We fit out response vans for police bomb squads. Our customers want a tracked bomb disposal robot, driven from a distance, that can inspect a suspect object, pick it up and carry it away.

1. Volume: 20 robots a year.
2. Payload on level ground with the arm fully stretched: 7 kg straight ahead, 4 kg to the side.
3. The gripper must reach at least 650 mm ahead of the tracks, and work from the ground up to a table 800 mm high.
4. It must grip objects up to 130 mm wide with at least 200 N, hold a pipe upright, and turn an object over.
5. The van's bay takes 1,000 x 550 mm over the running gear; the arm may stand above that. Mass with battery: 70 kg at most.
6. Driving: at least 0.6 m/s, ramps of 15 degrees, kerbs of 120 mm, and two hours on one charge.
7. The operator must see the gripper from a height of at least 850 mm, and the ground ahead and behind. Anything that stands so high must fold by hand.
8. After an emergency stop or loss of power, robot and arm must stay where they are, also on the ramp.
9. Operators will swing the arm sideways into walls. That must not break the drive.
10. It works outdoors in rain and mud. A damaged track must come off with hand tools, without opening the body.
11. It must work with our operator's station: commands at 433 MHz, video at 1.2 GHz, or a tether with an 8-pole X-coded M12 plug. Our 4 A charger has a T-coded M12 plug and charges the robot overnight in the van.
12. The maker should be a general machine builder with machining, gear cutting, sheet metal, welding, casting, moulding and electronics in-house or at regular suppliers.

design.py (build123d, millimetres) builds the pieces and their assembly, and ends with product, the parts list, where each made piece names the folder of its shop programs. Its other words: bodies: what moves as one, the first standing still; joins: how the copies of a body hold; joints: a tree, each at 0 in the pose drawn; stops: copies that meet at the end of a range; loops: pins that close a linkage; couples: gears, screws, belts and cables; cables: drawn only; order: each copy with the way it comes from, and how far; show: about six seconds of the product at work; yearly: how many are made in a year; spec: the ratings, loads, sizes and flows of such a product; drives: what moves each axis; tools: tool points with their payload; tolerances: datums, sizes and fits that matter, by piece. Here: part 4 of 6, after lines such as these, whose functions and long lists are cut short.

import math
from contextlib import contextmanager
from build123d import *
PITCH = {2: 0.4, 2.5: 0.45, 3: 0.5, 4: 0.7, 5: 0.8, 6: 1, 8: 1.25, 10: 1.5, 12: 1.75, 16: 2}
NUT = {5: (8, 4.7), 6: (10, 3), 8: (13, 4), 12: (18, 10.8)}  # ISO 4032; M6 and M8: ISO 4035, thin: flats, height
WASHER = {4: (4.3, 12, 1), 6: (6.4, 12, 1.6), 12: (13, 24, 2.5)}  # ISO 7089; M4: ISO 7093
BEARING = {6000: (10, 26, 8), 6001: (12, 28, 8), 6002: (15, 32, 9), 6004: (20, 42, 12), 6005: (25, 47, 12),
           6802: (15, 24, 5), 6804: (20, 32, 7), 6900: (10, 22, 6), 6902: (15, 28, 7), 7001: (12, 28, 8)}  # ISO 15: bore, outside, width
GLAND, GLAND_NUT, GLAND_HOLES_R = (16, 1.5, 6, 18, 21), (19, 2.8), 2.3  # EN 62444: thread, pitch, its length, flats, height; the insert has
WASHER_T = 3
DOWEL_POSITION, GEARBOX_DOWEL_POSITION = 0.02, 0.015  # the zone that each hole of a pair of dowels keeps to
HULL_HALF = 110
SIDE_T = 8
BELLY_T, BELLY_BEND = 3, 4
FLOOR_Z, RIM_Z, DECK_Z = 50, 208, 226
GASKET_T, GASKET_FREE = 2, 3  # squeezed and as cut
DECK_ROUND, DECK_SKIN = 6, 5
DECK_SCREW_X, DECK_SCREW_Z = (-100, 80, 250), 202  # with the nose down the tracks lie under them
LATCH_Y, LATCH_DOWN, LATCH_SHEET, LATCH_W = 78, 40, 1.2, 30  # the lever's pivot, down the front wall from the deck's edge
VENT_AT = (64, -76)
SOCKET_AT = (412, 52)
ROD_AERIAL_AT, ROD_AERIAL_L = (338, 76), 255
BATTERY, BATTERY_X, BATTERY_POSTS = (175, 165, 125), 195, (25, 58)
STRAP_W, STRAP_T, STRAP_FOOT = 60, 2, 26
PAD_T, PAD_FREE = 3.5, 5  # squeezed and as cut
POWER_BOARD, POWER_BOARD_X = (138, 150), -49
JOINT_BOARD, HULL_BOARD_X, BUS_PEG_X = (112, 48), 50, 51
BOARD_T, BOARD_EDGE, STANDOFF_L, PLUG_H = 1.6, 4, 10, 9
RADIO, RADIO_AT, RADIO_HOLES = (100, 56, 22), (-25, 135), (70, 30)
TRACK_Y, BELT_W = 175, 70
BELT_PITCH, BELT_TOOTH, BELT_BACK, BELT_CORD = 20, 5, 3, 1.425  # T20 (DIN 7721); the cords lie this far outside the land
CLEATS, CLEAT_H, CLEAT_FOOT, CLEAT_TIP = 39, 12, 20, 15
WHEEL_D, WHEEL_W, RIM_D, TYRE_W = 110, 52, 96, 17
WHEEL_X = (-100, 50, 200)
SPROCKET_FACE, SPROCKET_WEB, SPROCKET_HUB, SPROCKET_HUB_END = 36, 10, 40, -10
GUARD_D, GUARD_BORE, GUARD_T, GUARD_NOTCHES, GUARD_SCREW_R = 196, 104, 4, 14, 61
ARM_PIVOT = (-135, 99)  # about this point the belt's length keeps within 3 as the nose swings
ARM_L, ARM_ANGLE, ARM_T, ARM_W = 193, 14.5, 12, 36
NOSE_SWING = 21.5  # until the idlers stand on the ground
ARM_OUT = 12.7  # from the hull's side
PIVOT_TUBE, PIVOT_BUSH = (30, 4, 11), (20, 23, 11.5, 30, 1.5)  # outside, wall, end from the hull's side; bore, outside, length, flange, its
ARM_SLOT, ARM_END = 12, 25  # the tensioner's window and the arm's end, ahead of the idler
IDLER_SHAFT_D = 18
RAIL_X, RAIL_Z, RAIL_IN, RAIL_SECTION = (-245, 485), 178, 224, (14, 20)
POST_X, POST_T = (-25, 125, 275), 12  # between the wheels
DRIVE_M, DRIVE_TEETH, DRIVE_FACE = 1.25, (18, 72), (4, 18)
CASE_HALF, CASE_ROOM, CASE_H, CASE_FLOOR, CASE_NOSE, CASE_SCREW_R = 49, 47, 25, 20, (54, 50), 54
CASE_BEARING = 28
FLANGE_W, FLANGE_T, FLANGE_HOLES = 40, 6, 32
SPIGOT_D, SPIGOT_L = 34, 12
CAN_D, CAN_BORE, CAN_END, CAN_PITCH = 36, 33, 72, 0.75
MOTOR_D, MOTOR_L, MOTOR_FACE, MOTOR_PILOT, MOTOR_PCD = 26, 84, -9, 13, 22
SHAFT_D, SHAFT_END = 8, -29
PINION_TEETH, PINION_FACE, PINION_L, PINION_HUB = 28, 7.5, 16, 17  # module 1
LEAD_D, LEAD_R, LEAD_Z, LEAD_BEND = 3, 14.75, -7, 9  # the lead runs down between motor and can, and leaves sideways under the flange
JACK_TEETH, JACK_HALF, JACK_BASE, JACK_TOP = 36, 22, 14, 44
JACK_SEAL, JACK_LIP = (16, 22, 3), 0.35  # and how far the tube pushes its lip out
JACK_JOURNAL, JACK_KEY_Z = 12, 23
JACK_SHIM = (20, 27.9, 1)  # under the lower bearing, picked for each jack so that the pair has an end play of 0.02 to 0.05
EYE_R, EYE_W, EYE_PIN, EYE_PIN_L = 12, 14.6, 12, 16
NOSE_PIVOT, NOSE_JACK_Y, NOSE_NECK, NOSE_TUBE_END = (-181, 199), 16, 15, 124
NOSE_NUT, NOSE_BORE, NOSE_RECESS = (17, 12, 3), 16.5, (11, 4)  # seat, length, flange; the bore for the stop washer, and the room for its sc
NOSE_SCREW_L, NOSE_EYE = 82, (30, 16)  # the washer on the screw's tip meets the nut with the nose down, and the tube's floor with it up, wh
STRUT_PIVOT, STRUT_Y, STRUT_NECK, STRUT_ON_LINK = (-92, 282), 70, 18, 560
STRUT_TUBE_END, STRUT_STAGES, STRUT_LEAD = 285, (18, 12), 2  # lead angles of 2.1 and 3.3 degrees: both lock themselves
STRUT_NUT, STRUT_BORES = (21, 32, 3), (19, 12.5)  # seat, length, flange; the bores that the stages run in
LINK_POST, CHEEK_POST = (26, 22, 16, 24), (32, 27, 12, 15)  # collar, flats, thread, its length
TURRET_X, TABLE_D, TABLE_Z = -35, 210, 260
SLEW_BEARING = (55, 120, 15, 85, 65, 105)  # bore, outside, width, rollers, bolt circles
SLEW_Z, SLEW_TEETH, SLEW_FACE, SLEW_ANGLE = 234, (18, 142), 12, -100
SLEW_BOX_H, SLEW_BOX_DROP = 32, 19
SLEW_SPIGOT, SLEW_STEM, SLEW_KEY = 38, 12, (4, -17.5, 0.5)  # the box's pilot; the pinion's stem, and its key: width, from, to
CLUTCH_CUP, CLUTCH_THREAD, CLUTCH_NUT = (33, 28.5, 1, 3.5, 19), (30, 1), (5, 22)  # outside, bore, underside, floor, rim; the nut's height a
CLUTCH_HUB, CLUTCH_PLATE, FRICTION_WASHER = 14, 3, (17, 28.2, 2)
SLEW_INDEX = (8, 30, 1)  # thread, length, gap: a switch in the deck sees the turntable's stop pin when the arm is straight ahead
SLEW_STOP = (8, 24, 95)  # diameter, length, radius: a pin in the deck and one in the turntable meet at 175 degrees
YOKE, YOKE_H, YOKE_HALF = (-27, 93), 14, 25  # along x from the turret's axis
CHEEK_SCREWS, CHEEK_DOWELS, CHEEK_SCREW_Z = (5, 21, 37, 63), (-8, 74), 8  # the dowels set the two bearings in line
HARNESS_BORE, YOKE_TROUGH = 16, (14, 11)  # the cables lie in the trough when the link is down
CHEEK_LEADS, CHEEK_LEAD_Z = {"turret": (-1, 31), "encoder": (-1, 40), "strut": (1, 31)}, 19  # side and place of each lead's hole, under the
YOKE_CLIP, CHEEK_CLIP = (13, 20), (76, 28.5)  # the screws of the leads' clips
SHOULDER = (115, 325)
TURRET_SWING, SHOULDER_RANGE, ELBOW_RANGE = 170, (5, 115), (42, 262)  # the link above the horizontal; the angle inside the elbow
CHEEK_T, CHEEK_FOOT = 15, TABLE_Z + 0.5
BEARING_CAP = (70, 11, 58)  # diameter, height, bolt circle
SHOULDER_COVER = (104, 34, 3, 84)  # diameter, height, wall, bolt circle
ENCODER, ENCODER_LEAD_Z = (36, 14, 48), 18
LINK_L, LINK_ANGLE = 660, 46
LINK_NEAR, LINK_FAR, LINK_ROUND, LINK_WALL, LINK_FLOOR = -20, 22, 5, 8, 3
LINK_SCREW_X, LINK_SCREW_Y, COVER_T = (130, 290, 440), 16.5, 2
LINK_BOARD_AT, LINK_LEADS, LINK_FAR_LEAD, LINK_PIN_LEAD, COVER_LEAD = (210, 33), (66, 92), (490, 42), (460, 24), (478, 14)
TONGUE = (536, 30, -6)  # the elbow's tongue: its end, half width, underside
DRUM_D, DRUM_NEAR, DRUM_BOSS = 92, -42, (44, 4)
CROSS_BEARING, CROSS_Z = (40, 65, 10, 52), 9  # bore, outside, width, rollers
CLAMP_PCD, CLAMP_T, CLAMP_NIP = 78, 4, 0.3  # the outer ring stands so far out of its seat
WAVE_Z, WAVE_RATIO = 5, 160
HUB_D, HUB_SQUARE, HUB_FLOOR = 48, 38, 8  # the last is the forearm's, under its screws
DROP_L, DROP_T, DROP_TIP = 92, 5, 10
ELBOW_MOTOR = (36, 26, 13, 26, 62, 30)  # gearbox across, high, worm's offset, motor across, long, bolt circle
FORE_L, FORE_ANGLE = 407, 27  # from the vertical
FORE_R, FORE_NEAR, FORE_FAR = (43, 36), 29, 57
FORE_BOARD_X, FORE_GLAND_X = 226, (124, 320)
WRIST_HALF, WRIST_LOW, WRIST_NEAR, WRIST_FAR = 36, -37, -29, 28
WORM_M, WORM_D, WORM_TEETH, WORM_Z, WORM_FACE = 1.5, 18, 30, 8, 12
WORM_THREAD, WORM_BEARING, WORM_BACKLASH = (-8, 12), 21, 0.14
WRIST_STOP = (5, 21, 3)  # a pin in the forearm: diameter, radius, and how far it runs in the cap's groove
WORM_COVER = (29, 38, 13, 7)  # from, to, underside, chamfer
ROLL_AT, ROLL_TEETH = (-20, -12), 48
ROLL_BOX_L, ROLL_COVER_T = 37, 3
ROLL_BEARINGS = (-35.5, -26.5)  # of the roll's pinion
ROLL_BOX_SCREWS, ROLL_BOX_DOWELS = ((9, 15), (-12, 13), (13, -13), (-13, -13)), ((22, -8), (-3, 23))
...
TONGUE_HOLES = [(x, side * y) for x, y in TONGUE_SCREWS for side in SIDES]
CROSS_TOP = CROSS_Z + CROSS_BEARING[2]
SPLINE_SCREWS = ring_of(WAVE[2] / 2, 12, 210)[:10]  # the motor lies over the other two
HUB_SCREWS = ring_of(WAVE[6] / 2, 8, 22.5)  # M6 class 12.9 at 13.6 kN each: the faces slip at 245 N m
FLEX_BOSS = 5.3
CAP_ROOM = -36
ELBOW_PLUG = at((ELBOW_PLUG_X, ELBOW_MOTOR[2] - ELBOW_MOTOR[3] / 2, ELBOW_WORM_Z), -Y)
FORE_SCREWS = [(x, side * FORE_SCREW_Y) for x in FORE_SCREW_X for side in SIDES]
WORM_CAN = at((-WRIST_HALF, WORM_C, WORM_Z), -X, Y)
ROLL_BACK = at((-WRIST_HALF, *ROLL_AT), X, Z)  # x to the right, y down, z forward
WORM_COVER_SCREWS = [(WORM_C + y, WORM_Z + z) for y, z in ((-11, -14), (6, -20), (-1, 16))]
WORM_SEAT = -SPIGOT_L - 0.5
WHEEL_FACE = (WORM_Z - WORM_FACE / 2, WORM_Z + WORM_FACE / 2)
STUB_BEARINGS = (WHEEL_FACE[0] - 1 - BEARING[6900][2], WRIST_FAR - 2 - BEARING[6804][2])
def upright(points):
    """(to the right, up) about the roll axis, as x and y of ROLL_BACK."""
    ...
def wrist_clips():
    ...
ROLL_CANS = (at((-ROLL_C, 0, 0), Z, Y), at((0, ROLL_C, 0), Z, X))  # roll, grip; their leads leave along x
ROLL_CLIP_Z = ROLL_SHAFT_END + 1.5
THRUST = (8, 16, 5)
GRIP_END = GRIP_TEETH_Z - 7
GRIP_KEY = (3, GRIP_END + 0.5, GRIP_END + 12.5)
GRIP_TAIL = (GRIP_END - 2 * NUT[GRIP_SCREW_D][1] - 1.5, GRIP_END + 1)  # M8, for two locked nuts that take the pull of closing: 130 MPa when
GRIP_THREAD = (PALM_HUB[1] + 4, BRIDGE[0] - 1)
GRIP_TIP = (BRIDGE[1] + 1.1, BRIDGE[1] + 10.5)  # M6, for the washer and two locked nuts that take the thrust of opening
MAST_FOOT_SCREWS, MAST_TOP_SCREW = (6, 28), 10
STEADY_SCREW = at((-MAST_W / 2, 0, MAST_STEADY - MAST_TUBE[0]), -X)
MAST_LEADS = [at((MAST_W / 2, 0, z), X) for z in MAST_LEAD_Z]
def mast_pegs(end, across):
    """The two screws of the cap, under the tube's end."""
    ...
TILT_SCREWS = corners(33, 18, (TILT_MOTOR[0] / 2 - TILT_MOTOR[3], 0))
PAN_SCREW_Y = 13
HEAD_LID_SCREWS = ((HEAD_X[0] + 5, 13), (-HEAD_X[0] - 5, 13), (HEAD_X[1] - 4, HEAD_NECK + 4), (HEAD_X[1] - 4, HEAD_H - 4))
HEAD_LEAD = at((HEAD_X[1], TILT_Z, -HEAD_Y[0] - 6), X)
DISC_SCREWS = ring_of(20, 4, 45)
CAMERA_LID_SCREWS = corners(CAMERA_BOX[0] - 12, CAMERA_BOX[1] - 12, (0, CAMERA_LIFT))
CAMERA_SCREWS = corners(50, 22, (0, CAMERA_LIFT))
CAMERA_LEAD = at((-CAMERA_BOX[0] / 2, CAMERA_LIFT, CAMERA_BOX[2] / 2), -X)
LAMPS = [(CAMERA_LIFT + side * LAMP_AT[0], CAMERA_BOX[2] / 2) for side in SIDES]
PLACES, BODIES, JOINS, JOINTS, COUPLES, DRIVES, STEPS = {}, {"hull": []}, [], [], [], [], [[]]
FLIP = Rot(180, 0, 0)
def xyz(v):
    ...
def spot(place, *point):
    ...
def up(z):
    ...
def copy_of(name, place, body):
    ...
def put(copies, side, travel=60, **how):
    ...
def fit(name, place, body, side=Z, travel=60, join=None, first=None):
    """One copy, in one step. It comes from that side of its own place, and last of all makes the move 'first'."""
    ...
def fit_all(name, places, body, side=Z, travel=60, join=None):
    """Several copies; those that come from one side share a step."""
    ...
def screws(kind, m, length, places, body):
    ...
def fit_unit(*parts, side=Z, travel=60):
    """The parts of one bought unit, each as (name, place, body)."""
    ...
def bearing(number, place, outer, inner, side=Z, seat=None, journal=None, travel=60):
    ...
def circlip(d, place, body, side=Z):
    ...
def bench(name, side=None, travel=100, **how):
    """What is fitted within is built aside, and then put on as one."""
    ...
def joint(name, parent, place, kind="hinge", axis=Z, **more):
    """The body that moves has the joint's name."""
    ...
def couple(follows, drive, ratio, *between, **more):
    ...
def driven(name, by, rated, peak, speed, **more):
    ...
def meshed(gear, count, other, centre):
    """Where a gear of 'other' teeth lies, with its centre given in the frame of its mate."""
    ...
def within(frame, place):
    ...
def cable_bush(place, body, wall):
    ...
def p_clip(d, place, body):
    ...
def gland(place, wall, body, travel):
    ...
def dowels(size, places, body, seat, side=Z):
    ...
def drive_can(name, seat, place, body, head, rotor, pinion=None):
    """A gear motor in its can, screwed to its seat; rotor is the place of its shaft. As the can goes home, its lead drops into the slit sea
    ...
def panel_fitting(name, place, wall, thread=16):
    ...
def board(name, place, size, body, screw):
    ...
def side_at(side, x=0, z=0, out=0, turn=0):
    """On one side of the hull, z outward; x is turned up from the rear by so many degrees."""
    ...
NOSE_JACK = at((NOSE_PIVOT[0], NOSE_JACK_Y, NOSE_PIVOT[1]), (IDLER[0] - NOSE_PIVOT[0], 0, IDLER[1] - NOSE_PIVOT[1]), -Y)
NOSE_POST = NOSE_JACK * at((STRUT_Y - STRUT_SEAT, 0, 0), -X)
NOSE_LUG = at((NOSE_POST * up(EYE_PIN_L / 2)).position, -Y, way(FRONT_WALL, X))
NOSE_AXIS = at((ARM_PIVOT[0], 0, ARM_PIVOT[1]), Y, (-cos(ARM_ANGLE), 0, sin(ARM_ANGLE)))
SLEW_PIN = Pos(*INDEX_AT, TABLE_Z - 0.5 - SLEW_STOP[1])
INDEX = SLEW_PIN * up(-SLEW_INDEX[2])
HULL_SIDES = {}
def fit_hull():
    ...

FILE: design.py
def fit_electrics():
    for name, side in (("Radio modem", -1), ("Video transmitter", 1)):
        fit(name, side_at(side, *RADIO_AT, -SIDE_T) * FLIP, "hull")
        screws("Button", 4, 14, [side_at(side, *p) for p in corners(*RADIO_HOLES, RADIO_AT)], "hull")
    for name, place, size in zip(("Power board", "Joint board"), FLOOR_BOARDS, (POWER_BOARD, JOINT_BOARD)):
        board(name, up(FLOOR_Z + STANDOFF_L) * place, size, "hull", 8)
    floor = Pos(BATTERY_X, 0, FLOOR_Z + BELLY_T)
    fit("Battery", floor, "hull", travel=180)
    with bench("strap", Z, 180):
        strap = fit("Battery strap", floor, "hull")
        fit("Battery pad", floor * up(BATTERY[2] + PAD_T - PAD_FREE), "hull", -Z, 150, join=(strap, "glue"))
    fit_all("Nut M5", [floor * p for p in on(STRAP_T, STRAP_STUDS)], "hull")


def fit_deck():
    """The battery is charged in place. Six screws and two latches free the deck, which lifts off with the arm; its cables have slack to reach their plugs."""
    with bench("deck", None, path=[[0, 0, 100]]):
        deck = fit("Deck", up(DECK_Z), "hull")
        fit("Gasket", up(DECK_UNDER - GASKET_FREE), "hull", -Z, join=(deck, "glue"))
        panel_fitting("Socket", Pos(*SOCKET_AT, DECK_Z), DECK_SKIN)
        panel_fitting("Rod aerial", Pos(*ROD_AERIAL_AT, DECK_Z), DECK_SKIN, 10)
        fit("Vent plug", Pos(*VENT_AT, DECK_Z), "hull")
        fit("Index switch", INDEX, "hull", -Z)
        fit("Panel nut M8", Pos(*INDEX_AT, DECK_Z - DECK_SKIN) * FLIP, "hull")
        dowels("8x24", [Pos(TURRET_X - SLEW_STOP[2], 0, DECK_Z - 10)], "hull", deck)
    screws("Button", 5, 16, [side_at(side, x, DECK_SCREW_Z) for side in SIDES for x in DECK_SCREW_X], "hull")
    for place in LATCHES:
        fit("Catch plate", place * Pos(LATCH_REACH, 0), "hull")
        screws("Button", 4, 8, [place * Pos(LATCH_REACH, 0) * p for p in on(LATCH_SHEET, CATCH_SCREWS)], "hull")
        put([copy_of("Latch " + part, place, "hull") for part in ("base", "lever")], None, path=[xyz(way(place, X * 3.3)), xyz(way(place, Z * 60))])
        screws("Button", 4, 8, [place * p for p in on(LATCH_SHEET, LATCH_SCREWS)], "hull")


# ---------------------------------------------------------------- running gear
TYRES, SPROCKETS, BELTS = {}, {}, {}


def fit_final_drive(side):
    track, rotor = SIDES[side] + " track", SIDES[side] + " track motor"
    case, axis = side_at(side) * drive_frame(side), side_at(side, *SPROCKET, turn=BELT_RUNS[0][2])
    seat = case * Pos(DRIVE_C, 0)
    pinion = meshed(axis, *DRIVE_TEETH[::-1], within(axis, seat))
    motor = fit_unit(("Track motor", seat * up(-SIDE_T), "hull"), ("Track motor shaft", pinion * up(-SIDE_T), rotor), side=-Z, travel=30)
    STEPS[-1][-1] = {"put": motor, "path": [[0, -side * 30, 0], [-40, 0, 0], [0, 0, 150]]}
    screws("Sunk", 4, 16, [case * Pos(p) for p in TRACK_MOTOR_SCREWS], "hull")
    small = fit("Drive pinion", pinion * up(DRIVE_FACE[0] - 1), rotor, join=(motor[1], "glue"))
    with bench(track + " shaft", way(axis)):
        spindle = fit("Drive shaft", axis, track)
        fit("Key 20x6x14", axis * up(DRIVE_FACE[0] - 0.5), track, X)
        big = fit("Drive gear", axis * up(DRIVE_FACE[0]), track, -Z, join=(spindle, "press"))
        bearing(6002, axis * up(2 - SIDE_T), "hull", track, -Z, HULL_SIDES[side], spindle)
    dowels("4x12", [case * Pos(*p, -6) for p in CASE_DOWELS], "hull", HULL_SIDES[side])
    with bench(track + " case", way(axis)):
        housing = fit("Drive case", case, "hull")
        bearing(6004, axis * up(CASE_BEARING), "hull", track, -Z, housing)
        fit("Shaft seal", axis * up(CASE_NOSE[1] - 0.5) * FLIP, "hull", -Z, join=(housing, "press"))
    screws("Cap", 5, 25, [case * p for p in on(CASE_H - 7.5, CASE_SCREWS)], "hull")
    fit("Sprocket spacer", axis * up(CASE_BEARING + BEARING[6004][2]), track, travel=70)
    fit("Key 20x6x28", axis * up(TRACK_OUT + SPROCKET_HUB_END + 8), track, X)
    SPROCKETS[side] = fit("Sprocket", axis * up(TRACK_OUT), track, travel=70)
    face = axis * up(TRACK_OUT + SPROCKET_FACE)
    fit("End washer", face, track)
    screws("Button", 8, 20, [face * up(WASHER_T)], track)
    joint(track, "hull", at(axis.position, -Y))
    joint(rotor, "hull", at(seat.position, -Y))
    couple(rotor, track, -DRIVE_TEETH[1] / DRIVE_TEETH[0], small, big)
    driven(track, motor, 11.7, 30, 495, brake=True)  # 0.177 N m x 21 x 0.81 x 4 x 0.97; 0.77 m/s; the peak takes 15.4 A


def fit_wheel(name, side, place, parent):
    with bench(name, way(place), 70):
        wheel = fit("Wheel", place, name)
        TYRES[name] = [fit("Tyre", place * up(z), name, Z * s, join=(wheel, "glue")) for z, s in ((0, -1), (WHEEL_W - TYRE_W, 1))]
        bearing(6001, place, name, parent, -Z, wheel)
        fit("Wheel spacer", place * up(BEARING[6001][2]), parent)
        bearing(6001, place * up(WHEEL_W - BEARING[6001][2]), name, parent, Z, wheel)
    fit("Hub washer", place * up(WHEEL_W), parent)
    screws("Cap", 6, 16, [place * up(WHEEL_W + WASHER_T)], parent)
    joint(name, parent, at(place.position, -Y))


def fit_jack(name, pivot, neck, base, tube, tube_body, fit_screw):
    """A screw jack: gearbox, turning tube, screw and can; gives the base, the tube, the screw's parts and the motor."""
    frame = pivot * up(neck)
    case = fit("Jack case", frame, name)
    bearing(7001, frame * up(JACK_BEARINGS[1]), name, tube_body, -Z, case)
    fit("Jack seal", frame * up(JACK_TOP - JACK_SEAL[2]), name, join=(case, "press"))
    with bench(tube_body, way(frame)):  # the bare tube's shoulder stands on the anvil, and a forked ram presses the nut in past the screw
        tube = fit(tube, frame, tube_body)
        screw_parts = fit_screw(tube)
    fit("Key 12x2x14", frame * up(JACK_KEY_Z - 7), tube_body, -Z, first=X * 1.5)
    gear = fit("Jack gear", frame, tube_body, -Z)
    bearing(7001, frame * up(JACK_BEARINGS[0]), name, tube_body, -Z)
    circlip(12, frame * up(JACK_BEARINGS[0] - 1.05), tube_body, -Z)
    dowels("3x10", [frame * Pos(*p, JACK_BASE - 4) for p in JACK_DOWELS], name, case, -Z)
    fit("Jack shim", frame * up(JACK_BEARINGS[0] - JACK_SHIM[2]), name, -Z)
    base = fit(base, frame, name, -Z)
    screws("Cap", 3, 16, [frame * p for p in on(4, JACK_SCREWS, -1)], name)
    motor = drive_can(name, case, frame * Pos(JACK_C, 0, JACK_TOP), name, 35, meshed(frame, JACK_TEETH, PINION_TEETH, (JACK_C, 0)) * up(JACK_TOP), up(SHAFT_END))
    joint(tube_body, name, pivot)
    couple(name + " motor", tube_body, -JACK_TEETH / PINION_TEETH, motor[2], gear)
    return base, tube, screw_parts, motor[:2]


def eye_bush(post, eye, body):
    """The bush in a jack's eye; post is the face that the eye sits against."""
    fit("Bush 12x14x15", post * up(1.2) * FLIP, body, join=(eye, "press"))


def fit_nose_screw(tube):
    eye = NOSE_JACK * up(NOSE_JACK_L)
    tip = eye * up(-NOSE_SCREW_L) * FLIP
    with bench("nose screw", way(eye), 90):
        screw = fit("Nose screw", eye, "nose screw")
        fit("Bush 18x20x17", eye * at((-NOSE_EYE[1] / 2, 0, 0), -X), "nose screw", join=(screw, "press"))
        nut = fit("Nose nut", NOSE_JACK * up(NOSE_TUBE_END - NOSE_NUT[2]), "nose tube", -Z, join=(tube, "press"))
        stop = fit("Hub washer", tip, "nose screw")
        screws("Button", 6, 10, [tip * up(WASHER_T)], "nose screw")
    return screw, nut, stop


def fit_nose():
    turn = 180 - ARM_ANGLE
    with bench("nose jack", way(NOSE_JACK), 60):
        base, tube, (screw, nut, stop), motor = fit_jack("nose jack", NOSE_JACK, NOSE_NECK, "Nose jack base", "Nose tube", "nose tube", fit_nose_screw)
        eye_bush(NOSE_POST, base, "nose jack")
    fit("Jack pin", NOSE_LUG, "hull", travel=45)
    circlip(EYE_PIN, NOSE_LUG * up(-LUG_HALF - 1.25) * Rot(0, 0, 180), "hull", -Z)
    fit_all("Bush 20x23x11", [side_at(side, *ARM_PIVOT, PIVOT_TUBE[2]) for side in SIDES], "hull", join=("Pivot tube-1", "press"))
    fit("Nose shaft", NOSE_AXIS, "nose", travel=290)
    for side in SIDES:
        place = side_at(side, *ARM_PIVOT, ARM_OUT, turn)
        arm = fit("Swing arm", place, "nose", travel=90)
        dowels("6x36", [place * at((0, 0, ARM_T / 2), Y * -side) * up(-ARM_W / 2)], "nose", arm)
    fit("Idler shaft", at((IDLER[0], 0, IDLER[1]), Y, (cos(turn), 0, sin(turn))), "nose", travel=420)
    for side, word in SIDES.items():
        line = side_at(side, *IDLER, ARM_OUT + ARM_T / 2, turn) * at((0, 0, 0), X, Z)
        for name in ("Tension spring", "Tension block"):  # the bolts draw the blocks against the springs once the belts are on; backed off, they let the belts come off
            fit(name, line * up(-SPRING_SEAT), "nose", X)
        fit("Hub washer", line * up(-IDLER_SHAFT_D / 2 - WASHER_T), "nose", X)
        fit("Washer M6", line * up(ARM_END), "nose")
        screws("Hex", 6, 130, [line * up(ARM_END + WASHER[6][2])], "nose")
        fit_wheel(word + " idler", side, side_at(side, *IDLER, WHEEL_OUT), "nose")
    joint("nose", "hull", NOSE_AXIS, range=[-NOSE_SWING, 0])
    joint("nose jack", "hull", NOSE_JACK, axis=X)
    joint("nose screw", "nose jack", NOSE_JACK, "slide")
    couple("nose tube", "nose screw", -360 / PITCH[12], nut, screw)
    STOPS.extend([{"joint": "nose", "at": -NOSE_SWING, "between": [stop, nut]}, {"joint": "nose", "at": 0, "between": [stop, tube]}])
    driven("nose", motor, 150, 225, 3.1)  # 2 N m on M12 gives 1600 N, on a lever of 106 or more; the whole robot on its idlers asks 130


def fit_axles(places):
    fit_all("Stub axle", places, "hull")
    fit_all("Washer M12", [p * up(-SIDE_T) * FLIP for p in places], "hull", travel=25)
    fit_all("Nut M12", [p * up(-SIDE_T - WASHER[12][2]) * FLIP for p in places], "hull", travel=25)


def fit_running_gear():
    for side in SIDES:
        fit_axles([side_at(side, x, WHEEL_Z) for x in WHEEL_X])
        fit_final_drive(side)
    fit_nose()
    for side, word in SIDES.items():
        for k, x in enumerate(WHEEL_X):
            fit_wheel(f"{word} wheel {k + 1}", side, side_at(side, x, WHEEL_Z, WHEEL_OUT), "hull")


def fit_tracks():
    for side, word in SIDES.items():
        plane, track = at((0, side * TRACK_Y, 0), -Y), word + " track"
        BELTS[side] = copy_of("Belt", plane, "hull")
        put([BELTS[side]], None, in_place="wound")  # it is endless, gets its cleats first, and is slid on slack from the side
        spots = [belt_spot(k * BELT_L / CLEATS, BELT_BACK - BELT_CORD) for k in range(CLEATS)]
        fit_all("Cleat", [plane * Pos(p) * Rot(0, 0, out - 90) for p, out in spots], "hull", Z * -side, 100, join=(BELTS[side], "weld"))
        for name, tyres in TYRES.items():
            if name.startswith(word):
                COUPLES.append({"follows": name, "drive": track, "between": [tyres[0], SPROCKETS[side]], "belt": BELTS[side]})
        face = side_at(side, *SPROCKET, TRACK_OUT + SPROCKET_FACE, BELT_RUNS[0][2])
        fit("Guard ring", face, track)
        screws("Button", 5, 12, [face * p for p in on(GUARD_T, ring_of(GUARD_SCREW_R, 6))], track)
        fit("Rail", side_at(side, 0, RAIL_Z, RAIL_IN - HULL_HALF), "hull")
        screws("Sunk", 6, 25, [side_at(side, x, RAIL_Z, RAIL_IN - HULL_HALF + RAIL_SECTION[0]) for x in POST_X], "hull")


# ---------------------------------------------------------------- turret
TABLE = Pos(TURRET_X, 0, TABLE_Z)
SLEW_BOX = TABLE * Pos(SLEW_PINION)
CHEEKS = {side: at((SHOULDER[0], side * SHOULDER_HALF, SHOULDER[1]), Y * side) for side in SIDES}


def cheek_lead(name):
    side, x = CHEEK_LEADS[name]
    return TABLE * at((x, side * SHOULDER_HALF, CHEEK_LEAD_Z), Y * side)


def fit_cheek(side):
    with bench(SIDES[side] + " cheek", Y * side, 60):
        plate = fit(SIDES[side].title() + " cheek", CHEEKS[side], "turret")
        bearing(6005, CHEEKS[side] * up(-BEARING[6005][2]), "turret", "shoulder", seat=plate)
        for name in CHEEK_LEADS:
            if CHEEK_LEADS[name][0] == side:
                cable_bush(cheek_lead(name), "turret", plate)
    screws("Cap", 6, 20, [at((TURRET_X + x, side * (SHOULDER_HALF - 5), TABLE_Z + CHEEK_SCREW_Z), Y * side) for x in CHEEK_SCREWS], "turret")


def fit_clutch(place, body):
    """It slips at the gear motor's peak, which a push of 67 N at full reach gives."""
    with bench("clutch", Z, 60):
        cup = fit("Clutch cup", place, body)
        bearing(6804, SLEW_BOX * up(SLEW_BEARINGS[1]), "turret", body, -Z, journal=cup)  # pressed on by its inner ring, with the empty cup's rim on the anvil
        fit("Friction washer", place * up(CLUTCH_CUP[3]), body)
        fit("Clutch hub", place, body)
        fit("Friction washer", place * up(CLUTCH_PLATE_Z + CLUTCH_PLATE), body)
        fit("Disc spring", place * up(CLUTCH_SPRING_Z), body)
        fit("Disc spring", place * up(CLUTCH_NUT_Z) * FLIP, body, -Z)
        fit("Clutch nut", place * up(CLUTCH_NUT_Z), body)
    return cup


def fit_turret():
    base = Pos(TURRET_X, 0, DECK_Z)
    gear = fit("Turret gear", base, "hull")
    ring = Pos(TURRET_X, 0, SLEW_Z)
    fit_unit(("Slew bearing outer ring", ring, "hull"), ("Slew bearing inner ring", ring, "turret"))
    screws("Cap", 5, 30, [ring * p for p in on(SLEW_BEARING[2] - 5.4, ring_of(SLEW_BEARING[5] / 2, 8))], "hull")
    with bench("turntable", Z):
        table = fit("Turntable", TABLE, "turret")
        dowels("8x24", [SLEW_PIN], "turret", table, -Z)
    screws("Cap", 5, 20, [TABLE * p for p in on(-5.4, ring_of(SLEW_BEARING[4] / 2, 8, 22.5))], "turret")
    with bench("yoke", Z):
        yoke = fit("Yoke block", TABLE, "turret")
        dowels("6x20", [at((TURRET_X + x, side * (YOKE_HALF - 10), TABLE_Z + CHEEK_SCREW_Z), Y * side) for side in SIDES for x in CHEEK_DOWELS], "turret", yoke)
        fit("Grommet 5x8x3", TABLE * up(YOKE_H - YOKE_TROUGH[1]), "turret")  # it shuts the hull round the harness
    screws("Cap", 6, 16, [TABLE * p for p in on(YOKE_H - 6.5, YOKE_HOLES)], "turret")
    for side, d in ((-1, 2 * LEAD_D), (1, LEAD_D)):
        p_clip(d, TABLE * at((YOKE_CLIP[0], side * YOKE_CLIP[1], YOKE_H), Z, Y * side), "turret")
    fit_cheek(-1)
    p_clip(LEAD_D, TABLE * at((CHEEK_CLIP[0], -SHOULDER_HALF, CHEEK_CLIP[1]), -Y, Z), "turret")
    rotor = up(TABLE_Z - DECK_Z) * meshed(base, *SLEW_TEETH[::-1], SLEW_PINION)
    with bench("pinion box", Z):
        box = fit("Pinion box", SLEW_BOX, "turret")
        _, inner = bearing(6804, SLEW_BOX * up(SLEW_BEARINGS[0]), "turret", "turret motor", -Z, box)
        cup = fit_clutch(rotor, "turret motor")
        JOINS.append([inner, cup, "press"])  # a tube backs this ring from below
        with bench("turret pinion", -Z, 60):
            pinion = fit("Turret pinion", rotor, "turret motor", join=(cup, "press"))
            fit("Key 12x4x18", rotor * up(SLEW_KEY[1]), "turret motor", X)
    motor = drive_can("turret", box, SLEW_BOX * up(SLEW_BOX_H), "turret", 231, rotor * up(SLEW_BOX_H))
    joint("turret", "hull", TABLE, range=[-TURRET_SWING, TURRET_SWING])
    couple("turret motor", "turret", SLEW_TEETH[1] / SLEW_TEETH[0], pinion, gear)
    driven("turret", motor, 45, 67, 29, brake=True)  # 6 N m x 142 / 18 x 0.95; the loaded arm on a slope of 10 degrees asks 25


# ---------------------------------------------------------------- arm
UPPER = at((SHOULDER[0], 0, SHOULDER[1]), Y, (-cos(LINK_ANGLE), 0, sin(LINK_ANGLE)))
DRUM = UPPER * Pos(LINK_L, 0)
FORE = at(DRUM.position, Y, (WRIST[0] - ELBOW[0], 0, WRIST[1] - ELBOW[1]))
STUB = FORE * Pos(FORE_L, 0)
HOUSING = at(STUB.position, Y, -X)
ROLL = HOUSING * ROLL_BACK * up(2 * WRIST_HALF)
HAND = at(ROLL.position, Z, -X)
STRUT = at((STRUT_PIVOT[0], STRUT_Y, STRUT_PIVOT[1]), (STRUT_TOP[0] - STRUT_PIVOT[0], 0, STRUT_TOP[1] - STRUT_PIVOT[1]), (STRUT_TOP[1] - STRUT_PIVOT[1], 0, STRUT_PIVOT[0] - STRUT_TOP[0]))
STRUT_POSTS = [at((x, STRUT_SEAT, z), Y) for x, z in (STRUT_PIVOT, STRUT_TOP)]
LINK_BOARD, FORE_BOARD = UPPER * Pos(*LINK_BOARD_AT, LINK_FAR - LINK_FLOOR - 4) * FLIP, FORE * Pos(FORE_BOARD_X, 0, FORE_FAR - 6) * FLIP
FORE_GLAND = FORE * Pos(FORE_GLAND_X[1], 0, FORE_FAR)
ELBOW_INSIDE = 90 - LINK_ANGLE + FORE_ANGLE


def fit_elbow():
    housing = fit("Elbow housing", DRUM, "shoulder")
    screws("Cap", 6, 30, [UPPER * p for p in on(LINK_FAR - 11, TONGUE_HOLES)], "shoulder")
    fit_unit(("Elbow bearing outer ring", DRUM * up(CROSS_Z), "shoulder"), ("Elbow bearing inner ring", DRUM * up(CROSS_Z), "elbow"))
    fit("Clamp ring", DRUM * up(CROSS_TOP), "shoulder")
    screws("Sunk", 3, 10, [DRUM * p for p in on(CROSS_TOP + CLAMP_T, ring_of(CLAMP_PCD / 2, 8, 22.5))], "shoulder")
    fit("Shim ring", FORE * up(CROSS_TOP), "elbow")
    fit("Elbow hub", FORE, "elbow")
    fit("Hub disc", FORE, "elbow", -Z)
    cup = fit("Flexspline", FORE * up(SPLINE_Z) * FLIP, "elbow")
    screws("Alloy cap", 6, 20, [FORE * p for p in on(WAVE_Z - FLEX_BOSS, HUB_SCREWS, -1)], "elbow")
    fit("Circular spline", DRUM * up(SPLINE_Z) * FLIP, "shoulder")
    face = DRUM * up(DRUM_NEAR - DRUM_BOSS[1])
    with bench("elbow drive", -Y):
        motor = fit_unit(("Elbow motor", face, "shoulder"), ("Elbow motor shaft", face, "elbow motor"))
        fit("Elbow cap", DRUM, "shoulder")
        screws("Sunk", 4, 16, [DRUM * p for p in on(CAP_ROOM, ring_of(ELBOW_MOTOR[5] / 2, 4, 45))], "shoulder")
        plug = fit("Wave generator", DRUM * up(SPLINE_Z) * FLIP, "elbow motor", -Z)
        fit("Washer M4", DRUM * up(SPLINE_Z), "elbow motor")
        screws("Button", 4, 8, [DRUM * up(SPLINE_Z + WASHER[4][2])], "elbow motor")
    screws("Alloy cap", 4, 30, [DRUM * p for p in on(DRUM_NEAR + 3, SPLINE_SCREWS, -1)], "shoulder")
    fit("Angle plug", face * ELBOW_PLUG * up(1), "shoulder")
    joint("elbow", "shoulder", DRUM, range=[ELBOW_RANGE[0] - ELBOW_INSIDE, ELBOW_RANGE[1] - ELBOW_INSIDE])
    joint("elbow motor", "shoulder", DRUM)
    couple("elbow motor", "elbow", -WAVE_RATIO, plug, cup, unit=True)
    driven("elbow", motor, 87, 130, 11)  # 0.78 N m x 160 x 0.7; the motor's worm holds the load without power


def fit_strut_screw(tube):
    parts = fit_unit(("Strut nut", STRUT * up(STRUT_TUBE_END - STRUT_NUT[2]), "strut tube"), ("Strut hollow screw", STRUT * up((STRUT_L - STRUT_SHORTEST) / 2), "strut stage"),
                     ("Strut inner screw", STRUT * up(STRUT_L), "strut screw"), travel=200)
    JOINS.append([parts[0], tube, "press"])
    return parts

def fit_shoulder():
    """The shaft goes through the left bearing first and guides spacers, link and right cheek."""
    spindle = fit("Shoulder shaft", UPPER * FLIP, "shoulder", travel=100)
    fit("Link spacer", UPPER * up(BEARING[6005][2] - SHOULDER_HALF), "shoulder", travel=80)
    with bench("upper link", Y, 100):
        fit("Upper link", UPPER, "shoulder")
        for size, place in (("5x8x8", LINK_ENTRIES[0]), ("5x8x3", Pos(*LINK_FAR_LEAD, LINK_FAR)), ("3x8x3", Pos(*LINK_PIN_LEAD, LINK_FAR))):
            fit("Grommet " + size, UPPER * place, "shoulder")
        fit("Gland", UPPER * LINK_GLAND, "shoulder", way(LINK_GLAND.inverse(), -Z), first=Z * 10)
        fit("Hook", UPPER * LINK_HOOK, "shoulder")
        board("Joint board", LINK_BOARD, JOINT_BOARD, "shoulder", 8)
        fit("Link cover", UPPER * up(LINK_NEAR - COVER_T), "shoulder", -Z)
        fit("Grommet 4x8x2", UPPER * Pos(*COVER_LEAD, LINK_NEAR - COVER_T) * FLIP, "shoulder")
        screws("Button", 4, 10, [UPPER * p for p in on(LINK_NEAR - COVER_T, LINK_SCREWS, -1)], "shoulder")
        fit_elbow()
        fit("Link post", UPPER * Pos(STRUT_ON_LINK, 0, LINK_FAR), "shoulder")
    fit("Shoulder spacer", UPPER * up(LINK_FAR), "shoulder")
    fit_cheek(1)
    fit("Magnet", UPPER * FLIP * up(SHOULDER_HALF + 5), "shoulder", join=(spindle, "glue"))
    fit("End washer", UPPER * up(SHOULDER_HALF), "shoulder")
    screws("Button", 8, 16, [UPPER * up(SHOULDER_HALF + WASHER_T)], "shoulder")
    _, high, pcd = BEARING_CAP
    for place in CHEEKS.values():
        fit("Bearing cap", place, "turret")
        screws("Cap", 4, 16, [place * p for p in on(high - 4.5, ring_of(pcd / 2, 4, 45))], "turret")
    near = CHEEKS[-1]
    fit("Encoder", near * up(high), "turret")
    screws("Cap", 3, 12, [near * p for p in on(high + 3, ring_of(ENCODER[2] / 2, 2))], "turret")
    with bench("shoulder cover", -Y):
        cover = fit("Shoulder cover", near, "turret")
        cable_bush(near * ENCODER_LEAD, "turret", cover)
    screws("Sunk", 4, 40, [near * p for p in on(SHOULDER_COVER[1] - 2, ring_of(SHOULDER_COVER[3] / 2, 3, 90))], "turret")
    fit("Cheek post", STRUT_POSTS[0] * up(SHOULDER_HALF - STRUT_SEAT), "turret")
    with bench("strut", Y):
        base, tube, (nut, hollow, inner), motor = fit_jack("strut", STRUT, STRUT_NECK, "Strut base", "Strut tube", "strut tube", fit_strut_screw)
        for post, eye, body in zip(STRUT_POSTS, (base, inner), ("strut", "strut screw")):
            eye_bush(post, eye, body)
    fit("Hub washer", STRUT_POSTS[0] * up(EYE_PIN_L), "turret")
    screws("Cap", 6, 16, [STRUT_POSTS[0] * up(EYE_PIN_L + WASHER_T)], "turret")
    fit("Load pin", UPPER * Pos(STRUT_ON_LINK, 0, STRUT_SEAT), "shoulder")
    joint("shoulder", "turret", UPPER, range=[a - LINK_ANGLE for a in SHOULDER_RANGE])
    joint("strut", "turret", STRUT, axis=Y)
    joint("strut screw", "strut", STRUT, "slide")
    joint("strut stage", "strut", STRUT, "slide")
    couple("strut stage", "strut screw", 0.5, hollow, inner, unit=True)
    couple("strut tube", "strut stage", -2 * 360 / STRUT_LEAD, nut, hollow, unit=True)
    driven("shoulder", motor, 215, 320, 2.1)  # 2 N m lifts 2290 N on the inner stage (lever 94 or more) and 1700 N on the outer (134 or more)


def fit_wrist():
    housing = fit("Wrist housing", HOUSING, "wrist")
    bearing(6900, HOUSING * up(STUB_BEARINGS[0]), "wrist", "elbow", seat=housing)
    with bench("worm wheel", Y):
        stub = fit("Wrist stub", STUB, "elbow")
        fit("Key 16x5x10", STUB * up(WHEEL_FACE[0] + 0.5), "elbow", X)
        wheel = fit("Worm wheel", STUB * up(WORM_Z), "elbow", -Z, join=(stub, "press"))
    with bench("wrist cap", Y):
        cap = fit("Wrist cap", HOUSING, "wrist")
        bearing(6804, HOUSING * up(STUB_BEARINGS[1]), "wrist", "elbow", -Z, cap)
    screws("Cap", 3, 8, [HOUSING * p for p in on(WRIST_FAR - 3, WRIST_CAP_SCREWS)], "wrist")
    can = HOUSING * WORM_CAN
    tooth = (bearing_of((0, 0), within(HOUSING, STUB * Pos(1, 0))) - 90) % (360 / WORM_TEETH)
    rotor = can * Rot(0, 0, 180 - WORM_TEETH * tooth)
    worm = copy_of("Worm", rotor, "wrist motor")
    STEPS[-1].append({"put": [worm], "from": xyz(way(can, -Z)), "travel": 70, "lead": round(WORM_LEAD, 4), "at": spot(can, 0, 0, 0)})
    end = can * up(-WRIST_HALF - WORM_BEARING) * FLIP
    bearing(6000, end, "wrist", "wrist motor")
    fit("Washer M6", end * up(BEARING[6000][2]), "wrist motor")
    screws("Button", 6, 10, [end * up(BEARING[6000][2] + WASHER[6][2])], "wrist motor")
    fit("Worm cover", HOUSING, "wrist", X)
    screws("Cap", 3, 12, [HOUSING * at((WORM_COVER[1] - 3.5, y, z), X) for y, z in WORM_COVER_SCREWS], "wrist")
    bearing(6802, can * up(WORM_SEAT - BEARING[6802][2]), "wrist", "wrist motor", seat=housing)
    motor = drive_can("wrist", housing, can, "wrist", 103, rotor)
    for d, place in wrist_clips():
        p_clip(d, HOUSING * place, "wrist")
    joint("wrist", "elbow", HOUSING, range=[FORE_ANGLE - 180, FORE_ANGLE])
    couple("wrist motor", "wrist", WORM_TEETH, worm, wheel)
    driven("wrist", motor, 21, 32, 17, brake=True)  # 3 N m x 30 x 0.3 gives 27; the current is held to 21, where the flanks bear 390 MPa


def fit_hand():
    back = HOUSING * ROLL_BACK
    bearing(6902, back, "wrist", "roll", -Z, "Wrist housing-1")
    bearing(6902, ROLL * up(-BEARING[6902][2]), "wrist", "roll", Z, "Wrist housing-1")
    with bench("roll shaft", -X, 110):
        spindle = fit("Roll shaft", ROLL, "roll")
        fit("Bush 8x10x5", ROLL * up(ROLL_SHAFT_END), "roll", -Z, join=(spindle, "press"))
    fit("Key 15x3x10", ROLL * up(ROLL_SHAFT_END + 6), "roll", X, 30)
    dowels("4x12", [back * Pos(*p, -6) for p in upright(ROLL_BOX_DOWELS)], "wrist", "Wrist housing-1", -Z)
    rotors = [meshed(back, ROLL_TEETH, PINION_TEETH, tuple(can.position)[:2]) for can in ROLL_CANS]
    with bench("roll box", X):
        box = fit("Roll box", back, "wrist")
        with bench("roll pinion", -X):
            pinion = fit("Roll pinion", rotors[0], "roll motor")
            bearing(6802, rotors[0] * up(ROLL_BEARINGS[1]), "wrist", "roll motor", -Z, box, pinion)
            fit("Pinion spacer", rotors[0] * up(ROLL_BEARINGS[0] + BEARING[6802][2]), "roll motor", -Z)
            bearing(6802, rotors[0] * up(ROLL_BEARINGS[0]), "wrist", "roll motor", -Z, box, pinion)
    screws("Cap", 4, 16, [back * p for p in on(4.5 - SPIGOT_L, upright(ROLL_BOX_SCREWS), -1)], "wrist")
    motors = [drive_can("roll", box, back * ROLL_CANS[0], "wrist", 231, rotors[0]), drive_can("grip", box, back * ROLL_CANS[1], "wrist", 35, rotors[1], up(SHAFT_END))]
    gear = fit("Roll gear", ROLL, "roll", -Z)
    circlip(15, ROLL * up(ROLL_CLIP_Z - 0.05), "roll", -Z)
    fit("Palm hub", HAND, "roll", X)
    screws("Cap", 4, 16, [HAND * at((PALM_HUB[1] - 5, y, z), X) for y, z in ring_of(ROLL_FLANGE[3] / 2, 4, 45)], "roll")
    nut = fit("Grip nut", HAND * Pos(CRANK_PIN[0], 0), "jaws", X)
    with bench("grip screw", X, 220):
        screw = fit("Grip screw", ROLL, "grip screw")
        fit("Key 8x3x12", ROLL * up(GRIP_KEY[1]), "grip screw", X)
        wheel = fit("Grip gear", ROLL, "grip screw", -Z)
        for k in (1, 2):
            fit("Thin nut M8", ROLL * up(GRIP_END - k * NUT[GRIP_SCREW_D][1]), "grip screw", -Z)
        fit_unit(("Thrust bearing race", ROLL * up(ROLL_SHAFT_END - THRUST[2]), "grip screw"), ("Thrust bearing washer", ROLL * up(ROLL_SHAFT_END - 1.5), "roll"), travel=200)
    fit("Roll cover", back * up(-ROLL_BOX_L - ROLL_COVER_T), "wrist", -Z)
    screws("Button", 3, 8, [back * p for p in on(-ROLL_BOX_L - ROLL_COVER_T, upright(ROLL_COVER_SCREWS), -1)], "wrist")
    with bench("bridge", -X):
        bridge = fit("Palm bridge", HAND, "roll")
        fit("Bush 6x8x12", HAND * at((BRIDGE[1], 0, 0), X), "roll", join=(bridge, "press"))
    fit("Washer M6", ROLL * up(GRIP_TIP[0]), "grip screw")
    for k in range(2):
        fit("Thin nut M6", ROLL * up(GRIP_TIP[0] + WASHER[6][2] + k * NUT[6][1]), "grip screw")
    fit("Lower palm", HAND * up(-PALM_TOP), "roll", -Z)
    for side, word in ((1, "left"), (-1, "right")):
        hand = HAND if side > 0 else HAND * FLIP
        fit("Crank link", hand * Pos(INNER_PIVOT), word + " crank", Z * side)
        fit("Outer link", hand * Pos(OUTER_PIVOT), word + " link", Z * side)
    fit("Upper palm", HAND * up(PALM_GAP / 2), "roll")
    screws("Cap", 5, 35, [HAND * p for p in on(PALM_TOP, both([PALM_SCREW]))], "roll")
    screws("Cap", 4, 35, [HAND * p for p in on(PALM_TOP, both([BRIDGE_SCREW]))], "roll")
    fit_all("Bright shoulder screw 6x25", [HAND * p for p in on(-PALM_GAP / 2, both([INNER_PIVOT, OUTER_PIVOT]))], "roll")
    for side, word in ((1, "left"), (-1, "right")):
        inner, outer = (HAND * Pos(x, side * y) for x, y in (INNER_PIVOT, OUTER_PIVOT))
        place = inner * Pos(GRIP_LINK, 0)
        with bench(word + " finger", -X):
            finger = fit(word.title() + " finger", place, word + " finger")
            for pad in ("Jaw pad", "Heel pad"):
                fit(pad, place * at((0, side * FINGER[0][1], 0), -Y * side), word + " finger", join=(finger, "glue"))
        fit_all("Shoulder screw 6x25", [p * Pos(GRIP_LINK, 0, -PALM_GAP / 2) for p in (inner, outer)], word + " finger")
        joint(word + " crank", "roll", inner)
        joint(word + " link", "roll", outer)
        joint(word + " finger", word + " crank", place)
        LOOPS.append({"between": [word + " link", word + " finger"], "at": spot(outer, GRIP_LINK, 0, 0), "axis": [0, 0, 1]})
        LOOPS.append({"between": ["jaws", word + " crank"], "at": spot(HAND, CRANK_PIN[0], side * CRANK_PIN[1], 0), "axis": [0, 0, 1], "type": "slot", "along": [0, 1, 0]})
    joint("roll", "wrist", ROLL)
    joint("jaws", "roll", ROLL, "slide", range=[round(nut_travel(gap), 2) for gap in (0, JAW_MOST)])
    joint("grip screw", "wrist", ROLL)
    couple("roll motor", "roll", -ROLL_TEETH / PINION_TEETH, pinion, gear)
    couple("grip screw", "jaws", -360 / PITCH[GRIP_SCREW_D], screw, nut)
    couple("grip motor", "grip screw", -ROLL_TEETH / PINION_TEETH, motors[1][2], wheel)
    driven("roll", motors[0], 9.7, 14, 135, brake=True)
    driven("jaws", motors[1][:2], 2000, 3000, 3.1, **{"with": "roll"})  # at the nut: 250 N on each jaw


def nut_travel(gap):
    swing = math.degrees(math.asin((gap - JAW_GAP) / 2 / GRIP_LINK))
    return CRANK_L * (sin(swing - CRANK_ANGLE) + sin(CRANK_ANGLE))


def fit_forearm():
    fit("Drop arm", FORE * up(FORE_NEAR - DROP_T), "elbow")
    with bench("forearm", Y):
        arm = fit("Forearm", FORE, "elbow")
        dowels("5x16", [STUB * Pos(-WRIST_STOP[1], 0, WRIST_FAR - WRIST_STOP[2])], "elbow", arm, -Z)
        fit("Grommet 5x8x3", FORE * Pos(FORE_GLAND_X[0], 0, FORE_FAR), "elbow")
        gland(FORE_GLAND, 3, "elbow", 60)
        board("Joint board", FORE_BOARD, JOINT_BOARD, "elbow", 6)
        fit("Forearm cover", FORE * up(FORE_NEAR), "elbow", -Z)
        screws("Button", 4, 8, [FORE * p for p in on(FORE_NEAR, FORE_SCREWS, -1)], "elbow")
    screws("Alloy cap", 6, 16, [FORE * p for p in on(FORE_NEAR + HUB_FLOOR, HUB_SCREWS)], "elbow")
    fit("Shoulder screw 8x10", FORE * Pos(DROP_L, 0, FORE_NEAR + 5) * FLIP, "elbow")
    with bench("wrist", -Y):
        fit_wrist()
        fit_hand()
        fit("Wrist spacer", STUB * up(WRIST_FAR - 2), "elbow")
        fit("Key 20x6x14", STUB * up(FORE_NEAR + 2), "elbow", X)
    fit("End washer", STUB * up(FORE_NEAR + 19), "elbow")
    screws("Button", 8, 16, [STUB * up(FORE_NEAR + 19 + WASHER_T)], "elbow")
    fit("Pipe", HAND * Pos(PIPE_AT, 0), "roll", X, 120)


# ---------------------------------------------------------------- mast
FOOT = at((MAST_AT[0], MAST_AT[1] - MAST_W / 2, MAST_HINGE_Z), Y, -X)
MAST = Pos(*MAST_AT, MAST_TUBE[0])
HEAD = at((*MAST_AT, MAST_TOP + 0.3), -Y)
TILT_FACE = HEAD * Pos(0, TILT_Z, 1 - HEAD_Y[1]) * FLIP
DISC = TILT_FACE * up(3.5) * Rot(0, 0, 180 - TILT_POSE)
CAMERA = DISC * up(TILT_DISC[1])


def fit_head():
    with bench("head", Z):
        housing = fit("Head housing", HEAD, "pan")
        fit("Bush 24x26x8", HEAD * at((0, 0, 0), Y), "pan", -Z, join=(housing, "press"))
        dowels("2x8", [HEAD * at((PAN_STOP[1], -PAN_STOP[2] - 0.3, 0), Y)], "pan", housing, -Z)
        dowels("3x10", [TILT_FACE * Pos(0, TILT_STOP[1], 3.5 + TILT_STOP[2] - 10)], "pan", housing)
        motor = fit_unit(("Tilt motor", TILT_FACE, "pan"), ("Tilt motor shaft", DISC * up(-3.5) * Rot(0, 0, 90), "tilt"), side=-Z)
        screws("Sunk", 3, 8, [TILT_FACE * p for p in on(3, TILT_SCREWS)], "pan")
        cable_bush(HEAD * HEAD_LEAD, "pan", housing)
        fit("Head lid", HEAD * up(-HEAD_Y[0]), "pan")
        screws("Button", 3, 6, [HEAD * p for p in on(COVER_T - HEAD_Y[0], HEAD_LID_SCREWS)], "pan")
        fit("Tilt disc", DISC, "tilt")
        screws("Set", 4, 8, [DISC * at((0, 10.5, TILT_DISC[1] / 2), Y)], "tilt")
        case = fit("Camera housing", CAMERA, "tilt")
        screws("Sunk", 4, 12, [CAMERA * p for p in on(CAMERA_WALL + 1, DISC_SCREWS)], "tilt")
        front = lambda y, z: CAMERA * at((CAMERA_BOX[0] / 2, y, z), X)
        fit("Window", front(CAMERA_LIFT, CAMERA_BOX[2] / 2) * up(-3), "tilt", join=(case, "glue"))
        fit_all("Lamp", [front(*p) for p in LAMPS], "tilt")
        cable_bush(CAMERA * CAMERA_LEAD, "tilt", case)
        lid = CAMERA * up(CAMERA_BOX[2])
        with bench("camera", Y):
            fit("Camera lid", lid, "tilt")
            fit("Zoom camera", lid, "tilt", -Z)
            screws("Button", 3, 6, [lid * p for p in on(COVER_T, CAMERA_SCREWS)], "tilt")
        screws("Button", 3, 8, [lid * p for p in on(COVER_T, CAMERA_LID_SCREWS)], "tilt")
    screws("Set", 3, 8, [HEAD * at((-9.5, PAN_SCREW_Y, 0), -X)], "pan")
    joint("tilt", "pan", DISC, range=[TILT_POSE - 90, TILT_POSE + 90])
    driven("tilt", motor, 1, 2, 60)


def fit_mast():
    place = Pos(MAST_AT[0], MAST_AT[1] - MAST_W / 2, DECK_Z)
    bracket = fit("Mast bracket", place, "hull")
    screws("Cap", 6, 25, [place * p for p in on(MAST_BRACKET[2], mast_screws(0, -MAST_BRACKET[1]))], "hull")
    pin, = dowels("5x16", [FOOT * Pos(0, -MAST_STOP_R, -11)], "hull", bracket)
    buffer = fit("Mast buffer", Pos(*MAST_BUFFER_AT, DECK_Z), "hull")
    with bench("mast", Y):
        foot = fit("Mast foot", FOOT, "mast")
        tube = fit("Mast tube", MAST, "mast")
        fit("Grommet 6x10x2", MAST * MAST_LEADS[0], "mast")
        fit_all("Grommet 3x8x2", [MAST * p for p in MAST_LEADS[1:]], "mast")
        screws("Button", 5, 16, [MAST * at((0, MAST_W / 2, z), Y) for z in MAST_FOOT_SCREWS], "mast")
        top = Pos(*MAST_AT, MAST_TOP)
        face = top * up(-MAST_CAP[2])
        with bench("pan drive", Z):
            fit("Mast cap", top, "mast")
            motor = fit_unit(("Pan motor", face, "mast"), ("Pan motor shaft", face * Rot(0, 0, 180), "pan"), side=-Z)
            screws("Cap", 2, 8, [top * Pos(p) for p in ring_of(PAN_MOTOR[4] / 2, 2)], "mast")
        screws("Button", 3, 6, [face * p for p in mast_pegs(0, MAST_CAP[0] + 2)], "mast")
        screws("Cap", 2.5, 4, [MAST * STEADY_SCREW * up(1)], "mast")  # its tip bears on the motor before its head seats
        fit_all("Cable guide", [MAST * at((MAST_W / 2, 0, z - MAST_TUBE[0]), X) for z in MAST_GUIDES], "mast", join=(tube, "glue"))
        fit_head()
    knob = fit("Star knob", FOOT * up(MAST_W), "hull")
    lock = FOOT * Pos(0, MAST_LOCK_R, -MAST_BRACKET[3]) * FLIP
    fit("Lock pin", lock, "mast pin")
    joint("mast pin", "hull", lock, "slide", range=[0, 50], comes_out=True)
    joint("mast", "hull", FOOT, range=[-MAST_FOLD, 0], after={"mast pin": 50}, holds_by=[knob, foot])  # upright and folded, the pin locks it; the knob takes out the play
    joint("pan", "mast", top, range=[-TURRET_SWING, TURRET_SWING])
    driven("pan", motor, 0.6, 1, 45)
    STOPS.extend([{"joint": "mast", "at": -MAST_FOLD, "between": [tube, buffer]}, {"joint": "mast", "at": 0, "between": [foot, pin]}])
    fit("Plug", Pos(*SOCKET_AT, DECK_Z + 11), "hull")


LOOPS = [{"between": ["nose screw", "nose"], "at": [IDLER[0], NOSE_JACK_Y, IDLER[1]], "axis": [0, 1, 0]},
         {"between": ["strut screw", "shoulder"], "at": [STRUT_TOP[0], STRUT_Y, STRUT_TOP[1]], "axis": [0, 1, 0]}]
STOPS = []
fit_hull()
fit_running_gear()
fit_electrics()
fit_deck()
fit_tracks()
fit_turret()
fit_shoulder()
fit_forearm()
fit_mast()


def tree_order(joints, parent="hull"):
    return [j for child in joints if child["on"] == parent for j in (child, *tree_order(joints, child["moves"]))]


def copies(name, piece):
    return [place * piece for place in PLACES[name]]


# ================================================================ the parts list
OLIVE, BLACK, PLUM, RED, COPPER, SALMON = "#5d6838 paint", "#1d1b20 anodised", "#302838 anodised", "#b8402a anodised", "#74422f anodised", "#d0704e anodised"
ALLOY, SHEET, STEEL, STAINLESS, BRONZE = "aluminium 6061-T6", "aluminium 5052-H32", "steel C45", "stainless steel 303", "phosphor bronze"
MADE = {  # (material, finish): pieces
    (SHEET, OLIVE): ("Belly", "Left side", "Right side", "Lug rib", "Rail post", "Battery stop", "Aerial shelf", "Guard ring"),
    (SHEET, "aluminium"): ("Battery strap",),
    (SHEET, BLACK): ("Link cover", "Head lid", "Camera lid"),
    (SHEET, PLUM): ("Forearm cover",),
    (ALLOY, OLIVE): ("Deck", "Jack lug", "Pivot tube", "Drive case", "Swing arm", "Rail", "Upper link", "Drop arm", "Mast bracket"),
    (ALLOY, BLACK): ("Turntable", "Pinion box", "Yoke block", "Left cheek", "Right cheek", "Bearing cap", "Shoulder cover", "Strut base", "Mast foot", "Mast cap", "Head housing", "Tilt disc", "Camera housing"),
    (ALLOY, PLUM): ("Can", "Jack case", "Nose jack base", "Elbow housing", "Clamp ring", "Elbow cap", "Forearm", "Wrist housing", "Wrist cap", "Worm cover",
                    "Roll box", "Roll cover", "Upper palm", "Lower palm", "Palm bridge", "Outer link", "Crank link", "Mast tube"),
    (ALLOY, COPPER): ("Wheel", "Sprocket"),
    (ALLOY, SALMON): ("Can flange", "Can cap"),
    (ALLOY, RED): ("Palm hub", "Left finger", "Right finger"),
    (STEEL, "blackened steel"): ("Stub axle", "Drive shaft", "Drive gear", "Drive pinion", "Motor pinion", "Jack gear", "Nose tube", "Strut tube", "Link post", "Cheek post", "Turret gear",
                                 "Turret pinion", "Clutch cup", "Clutch nut", "Elbow hub", "Hub disc", "Wrist stub", "Worm", "Roll shaft", "Roll pinion", "Roll gear", "Grip gear"),
    ("alloy steel 42CrMo4", OLIVE): ("Idler shaft",),
    ("alloy steel 42CrMo4", "blackened steel"): ("Clutch hub",),
    (STAINLESS, "stainless steel"): ("Wheel spacer", "Hub washer", "End washer", "Sprocket spacer", "Nose shaft", "Nose screw", "Shoulder shaft", "Shoulder spacer", "Link spacer", "Wrist spacer",
                                     "Pinion spacer", "Grip screw", "Tension block", "Jack pin"),
    (BRONZE, "bronze"): ("Nose nut", "Grip nut", "Friction washer"),
    ("spring steel", "blackened steel"): ("Tension spring",),
    ("rubber NR", "black rubber"): ("Tyre", "Jaw pad", "Heel pad"),
    ("TPU", "#9aa394 plastic"): ("Cleat",),
    ("foam", "black rubber"): ("Gasket", "Battery pad"),
    ("FR4", "green plastic"): ("Power board", "Joint board"),
}


def thread(male, d, start, end, pitch=None):
    along = lambda p: xyz(p if isinstance(p, tuple) else (0, 0, p))
    return {"male": male, "d": d, "pitch": pitch or PITCH[d], "from": along(start), "to": along(end)}


def nut_holes(m, z0, z1, points):
    return [thread(False, m, (x, y, z0), (x, y, z1)) for x, y in points]


THREADS = {  # where two made pieces screw together, and the fine threads
    "Can": [thread(True, CAN_D, 1, FLANGE_T, CAN_PITCH)], "Can flange": [thread(False, CAN_D, 1, FLANGE_T, CAN_PITCH)],
    "Link post": [thread(True, LINK_POST[2], -LINK_POST[3], -3)], "Elbow housing": nut_holes(LINK_POST[2], TONGUE[2], LINK_FAR, [(STRUT_ON_LINK - LINK_L, 0)]),
    "Cheek post": [thread(True, CHEEK_POST[2], -CHEEK_POST[3], -3)], "Right cheek": nut_holes(CHEEK_POST[2], 0, -CHEEK_T, [(STRUT_PIVOT[0] - SHOULDER[0], SHOULDER[1] - STRUT_PIVOT[1])]),
    "Nose screw": [thread(True, 12, -NOSE_SCREW_L, -NOSE_EYE[0] / 2 - 3)], "Nose nut": [thread(False, 12, -NOSE_NUT[1], NOSE_NUT[2])],
    "Clutch nut": [thread(True, CLUTCH_THREAD[0], 0, CLUTCH_NUT[0], CLUTCH_THREAD[1])], "Clutch cup": [thread(False, CLUTCH_THREAD[0], CLUTCH_SPRING_Z, CLUTCH_CUP[4], CLUTCH_THREAD[1])],
    "Deck": [thread(False, SLEW_INDEX[0], (*INDEX_AT, 0), (*INDEX_AT, -DECK_SKIN), 1)],
    "Upper link": [thread(False, GLAND[0], *(tuple(spot(LINK_GLAND, 0, 0, z)) for z in (-LINK_WALL, 0)), GLAND[1])],
    "Grip screw": [thread(True, GRIP_SCREW_D, *GRIP_TAIL), thread(True, GRIP_SCREW_D, *GRIP_THREAD), thread(True, 6, *GRIP_TIP)],
    "Grip nut": [thread(False, GRIP_SCREW_D, (-GRIP_NUT[0] / 2, 0, 0), (GRIP_NUT[0] / 2, 0, 0))],
}


def dowel_holes(d, face, holes, position=DOWEL_POSITION):
    """A piece that seats on a face and is set by two dowels."""
    return {"general": "ISO 2768-mK", "datums": [xyz(p) for p in (face, *holes[:2])], "features": [{"at": xyz(p), "d": d, "size": "H7", "position": position} for p in holes]}


def dowelled_face(d, face, points, deep, position=DOWEL_POSITION):
    """The holes run from the face to z = deep or further; the piece seats beside the first of them."""
    return dowel_holes(d, (face * Pos(points[0]) * Pos(d, 0)).position, [(face * Pos(*p, deep)).position for p in points], position)


def on_cheek(side, x, z):
    """On the line of a cheek's screws and dowels, x from the turret's axis."""
    return TURRET_X + x - SHOULDER[0], -side * (TABLE_Z + CHEEK_SCREW_Z - SHOULDER[1]), z


BETWEEN_SCREWS = sum(CHEEK_SCREWS[2:]) / 2
TOLERANCES = {
    **{word.title() + " side": dowelled_face(4, drive_frame(side), CASE_DOWELS, -3) for side, word in SIDES.items()},
    "Drive case": dowelled_face(4, up(0), CASE_DOWELS, 3),
    "Jack case": dowelled_face(3, up(JACK_BASE), JACK_DOWELS, 3, GEARBOX_DOWEL_POSITION),
    **{base: dowelled_face(3, up(JACK_BASE), JACK_DOWELS, -3, GEARBOX_DOWEL_POSITION) for base in ("Nose jack base", "Strut base")},
    "Wrist housing": dowelled_face(4, ROLL_BACK, upright(ROLL_BOX_DOWELS), 3, GEARBOX_DOWEL_POSITION),
    "Roll box": dowelled_face(4, up(0), upright(ROLL_BOX_DOWELS), -3, GEARBOX_DOWEL_POSITION),
    "Yoke block": dowel_holes(6, (BETWEEN_SCREWS, -YOKE_HALF, CHEEK_SCREW_Z), [(x, side * (YOKE_HALF - 5), CHEEK_SCREW_Z) for side in SIDES for x in CHEEK_DOWELS]),
    **{word.title() + " cheek": dowel_holes(6, on_cheek(side, BETWEEN_SCREWS, -CHEEK_T), [on_cheek(side, x, 5 - CHEEK_T) for x in CHEEK_DOWELS]) for side, word in SIDES.items()},
    "together": [["Upper palm", "Lower palm"]],  # the four pivots are drilled through both plates in one clamping, and the plates stay a pair
}


def bought(name, finish, material=None, grams=None, threads=None, **more):
    entry = {"bought": name, "finish": finish, "material": material, "grams": grams, "threads": threads, **more}
    return {key: value for key, value in entry.items() if value is not None}


def unit(name, material, *parts):
    """The pieces of one bought unit, each as (piece, finish, grams[, threads])."""
    return {piece: bought(name, finish, material, *more) for piece, finish, *more in parts}


def can_motor(head, torque, rpm, brake=False):
    return unit(f"planetary gear motor 26 mm 24 V {35 if brake else 55} W {head}:1, {torque} N m at {rpm} rpm, with encoder" + " and spring brake" * brake, "steel",
                (f"Gear motor {head}", "steel", 250, nut_holes(3, MOTOR_FACE, MOTOR_FACE + 6, CAN_MOTOR_SCREWS)), (f"Gear motor {head} shaft", "steel", 10))


def panel_socket(name):
    return bought(f"panel socket M12, {name}, IP67", "nickel", "brass", 20, PANEL(16, 13) + [thread(False, 12, 2.5, 11, 1)])


PANEL = lambda d, length: [thread(True, d, -length, 0, 1)]
BOUGHT = {
    **can_motor(35, 1.6, 257), **can_motor(103, 3, 87, brake=True), **can_motor(231, 6, 39, brake=True),
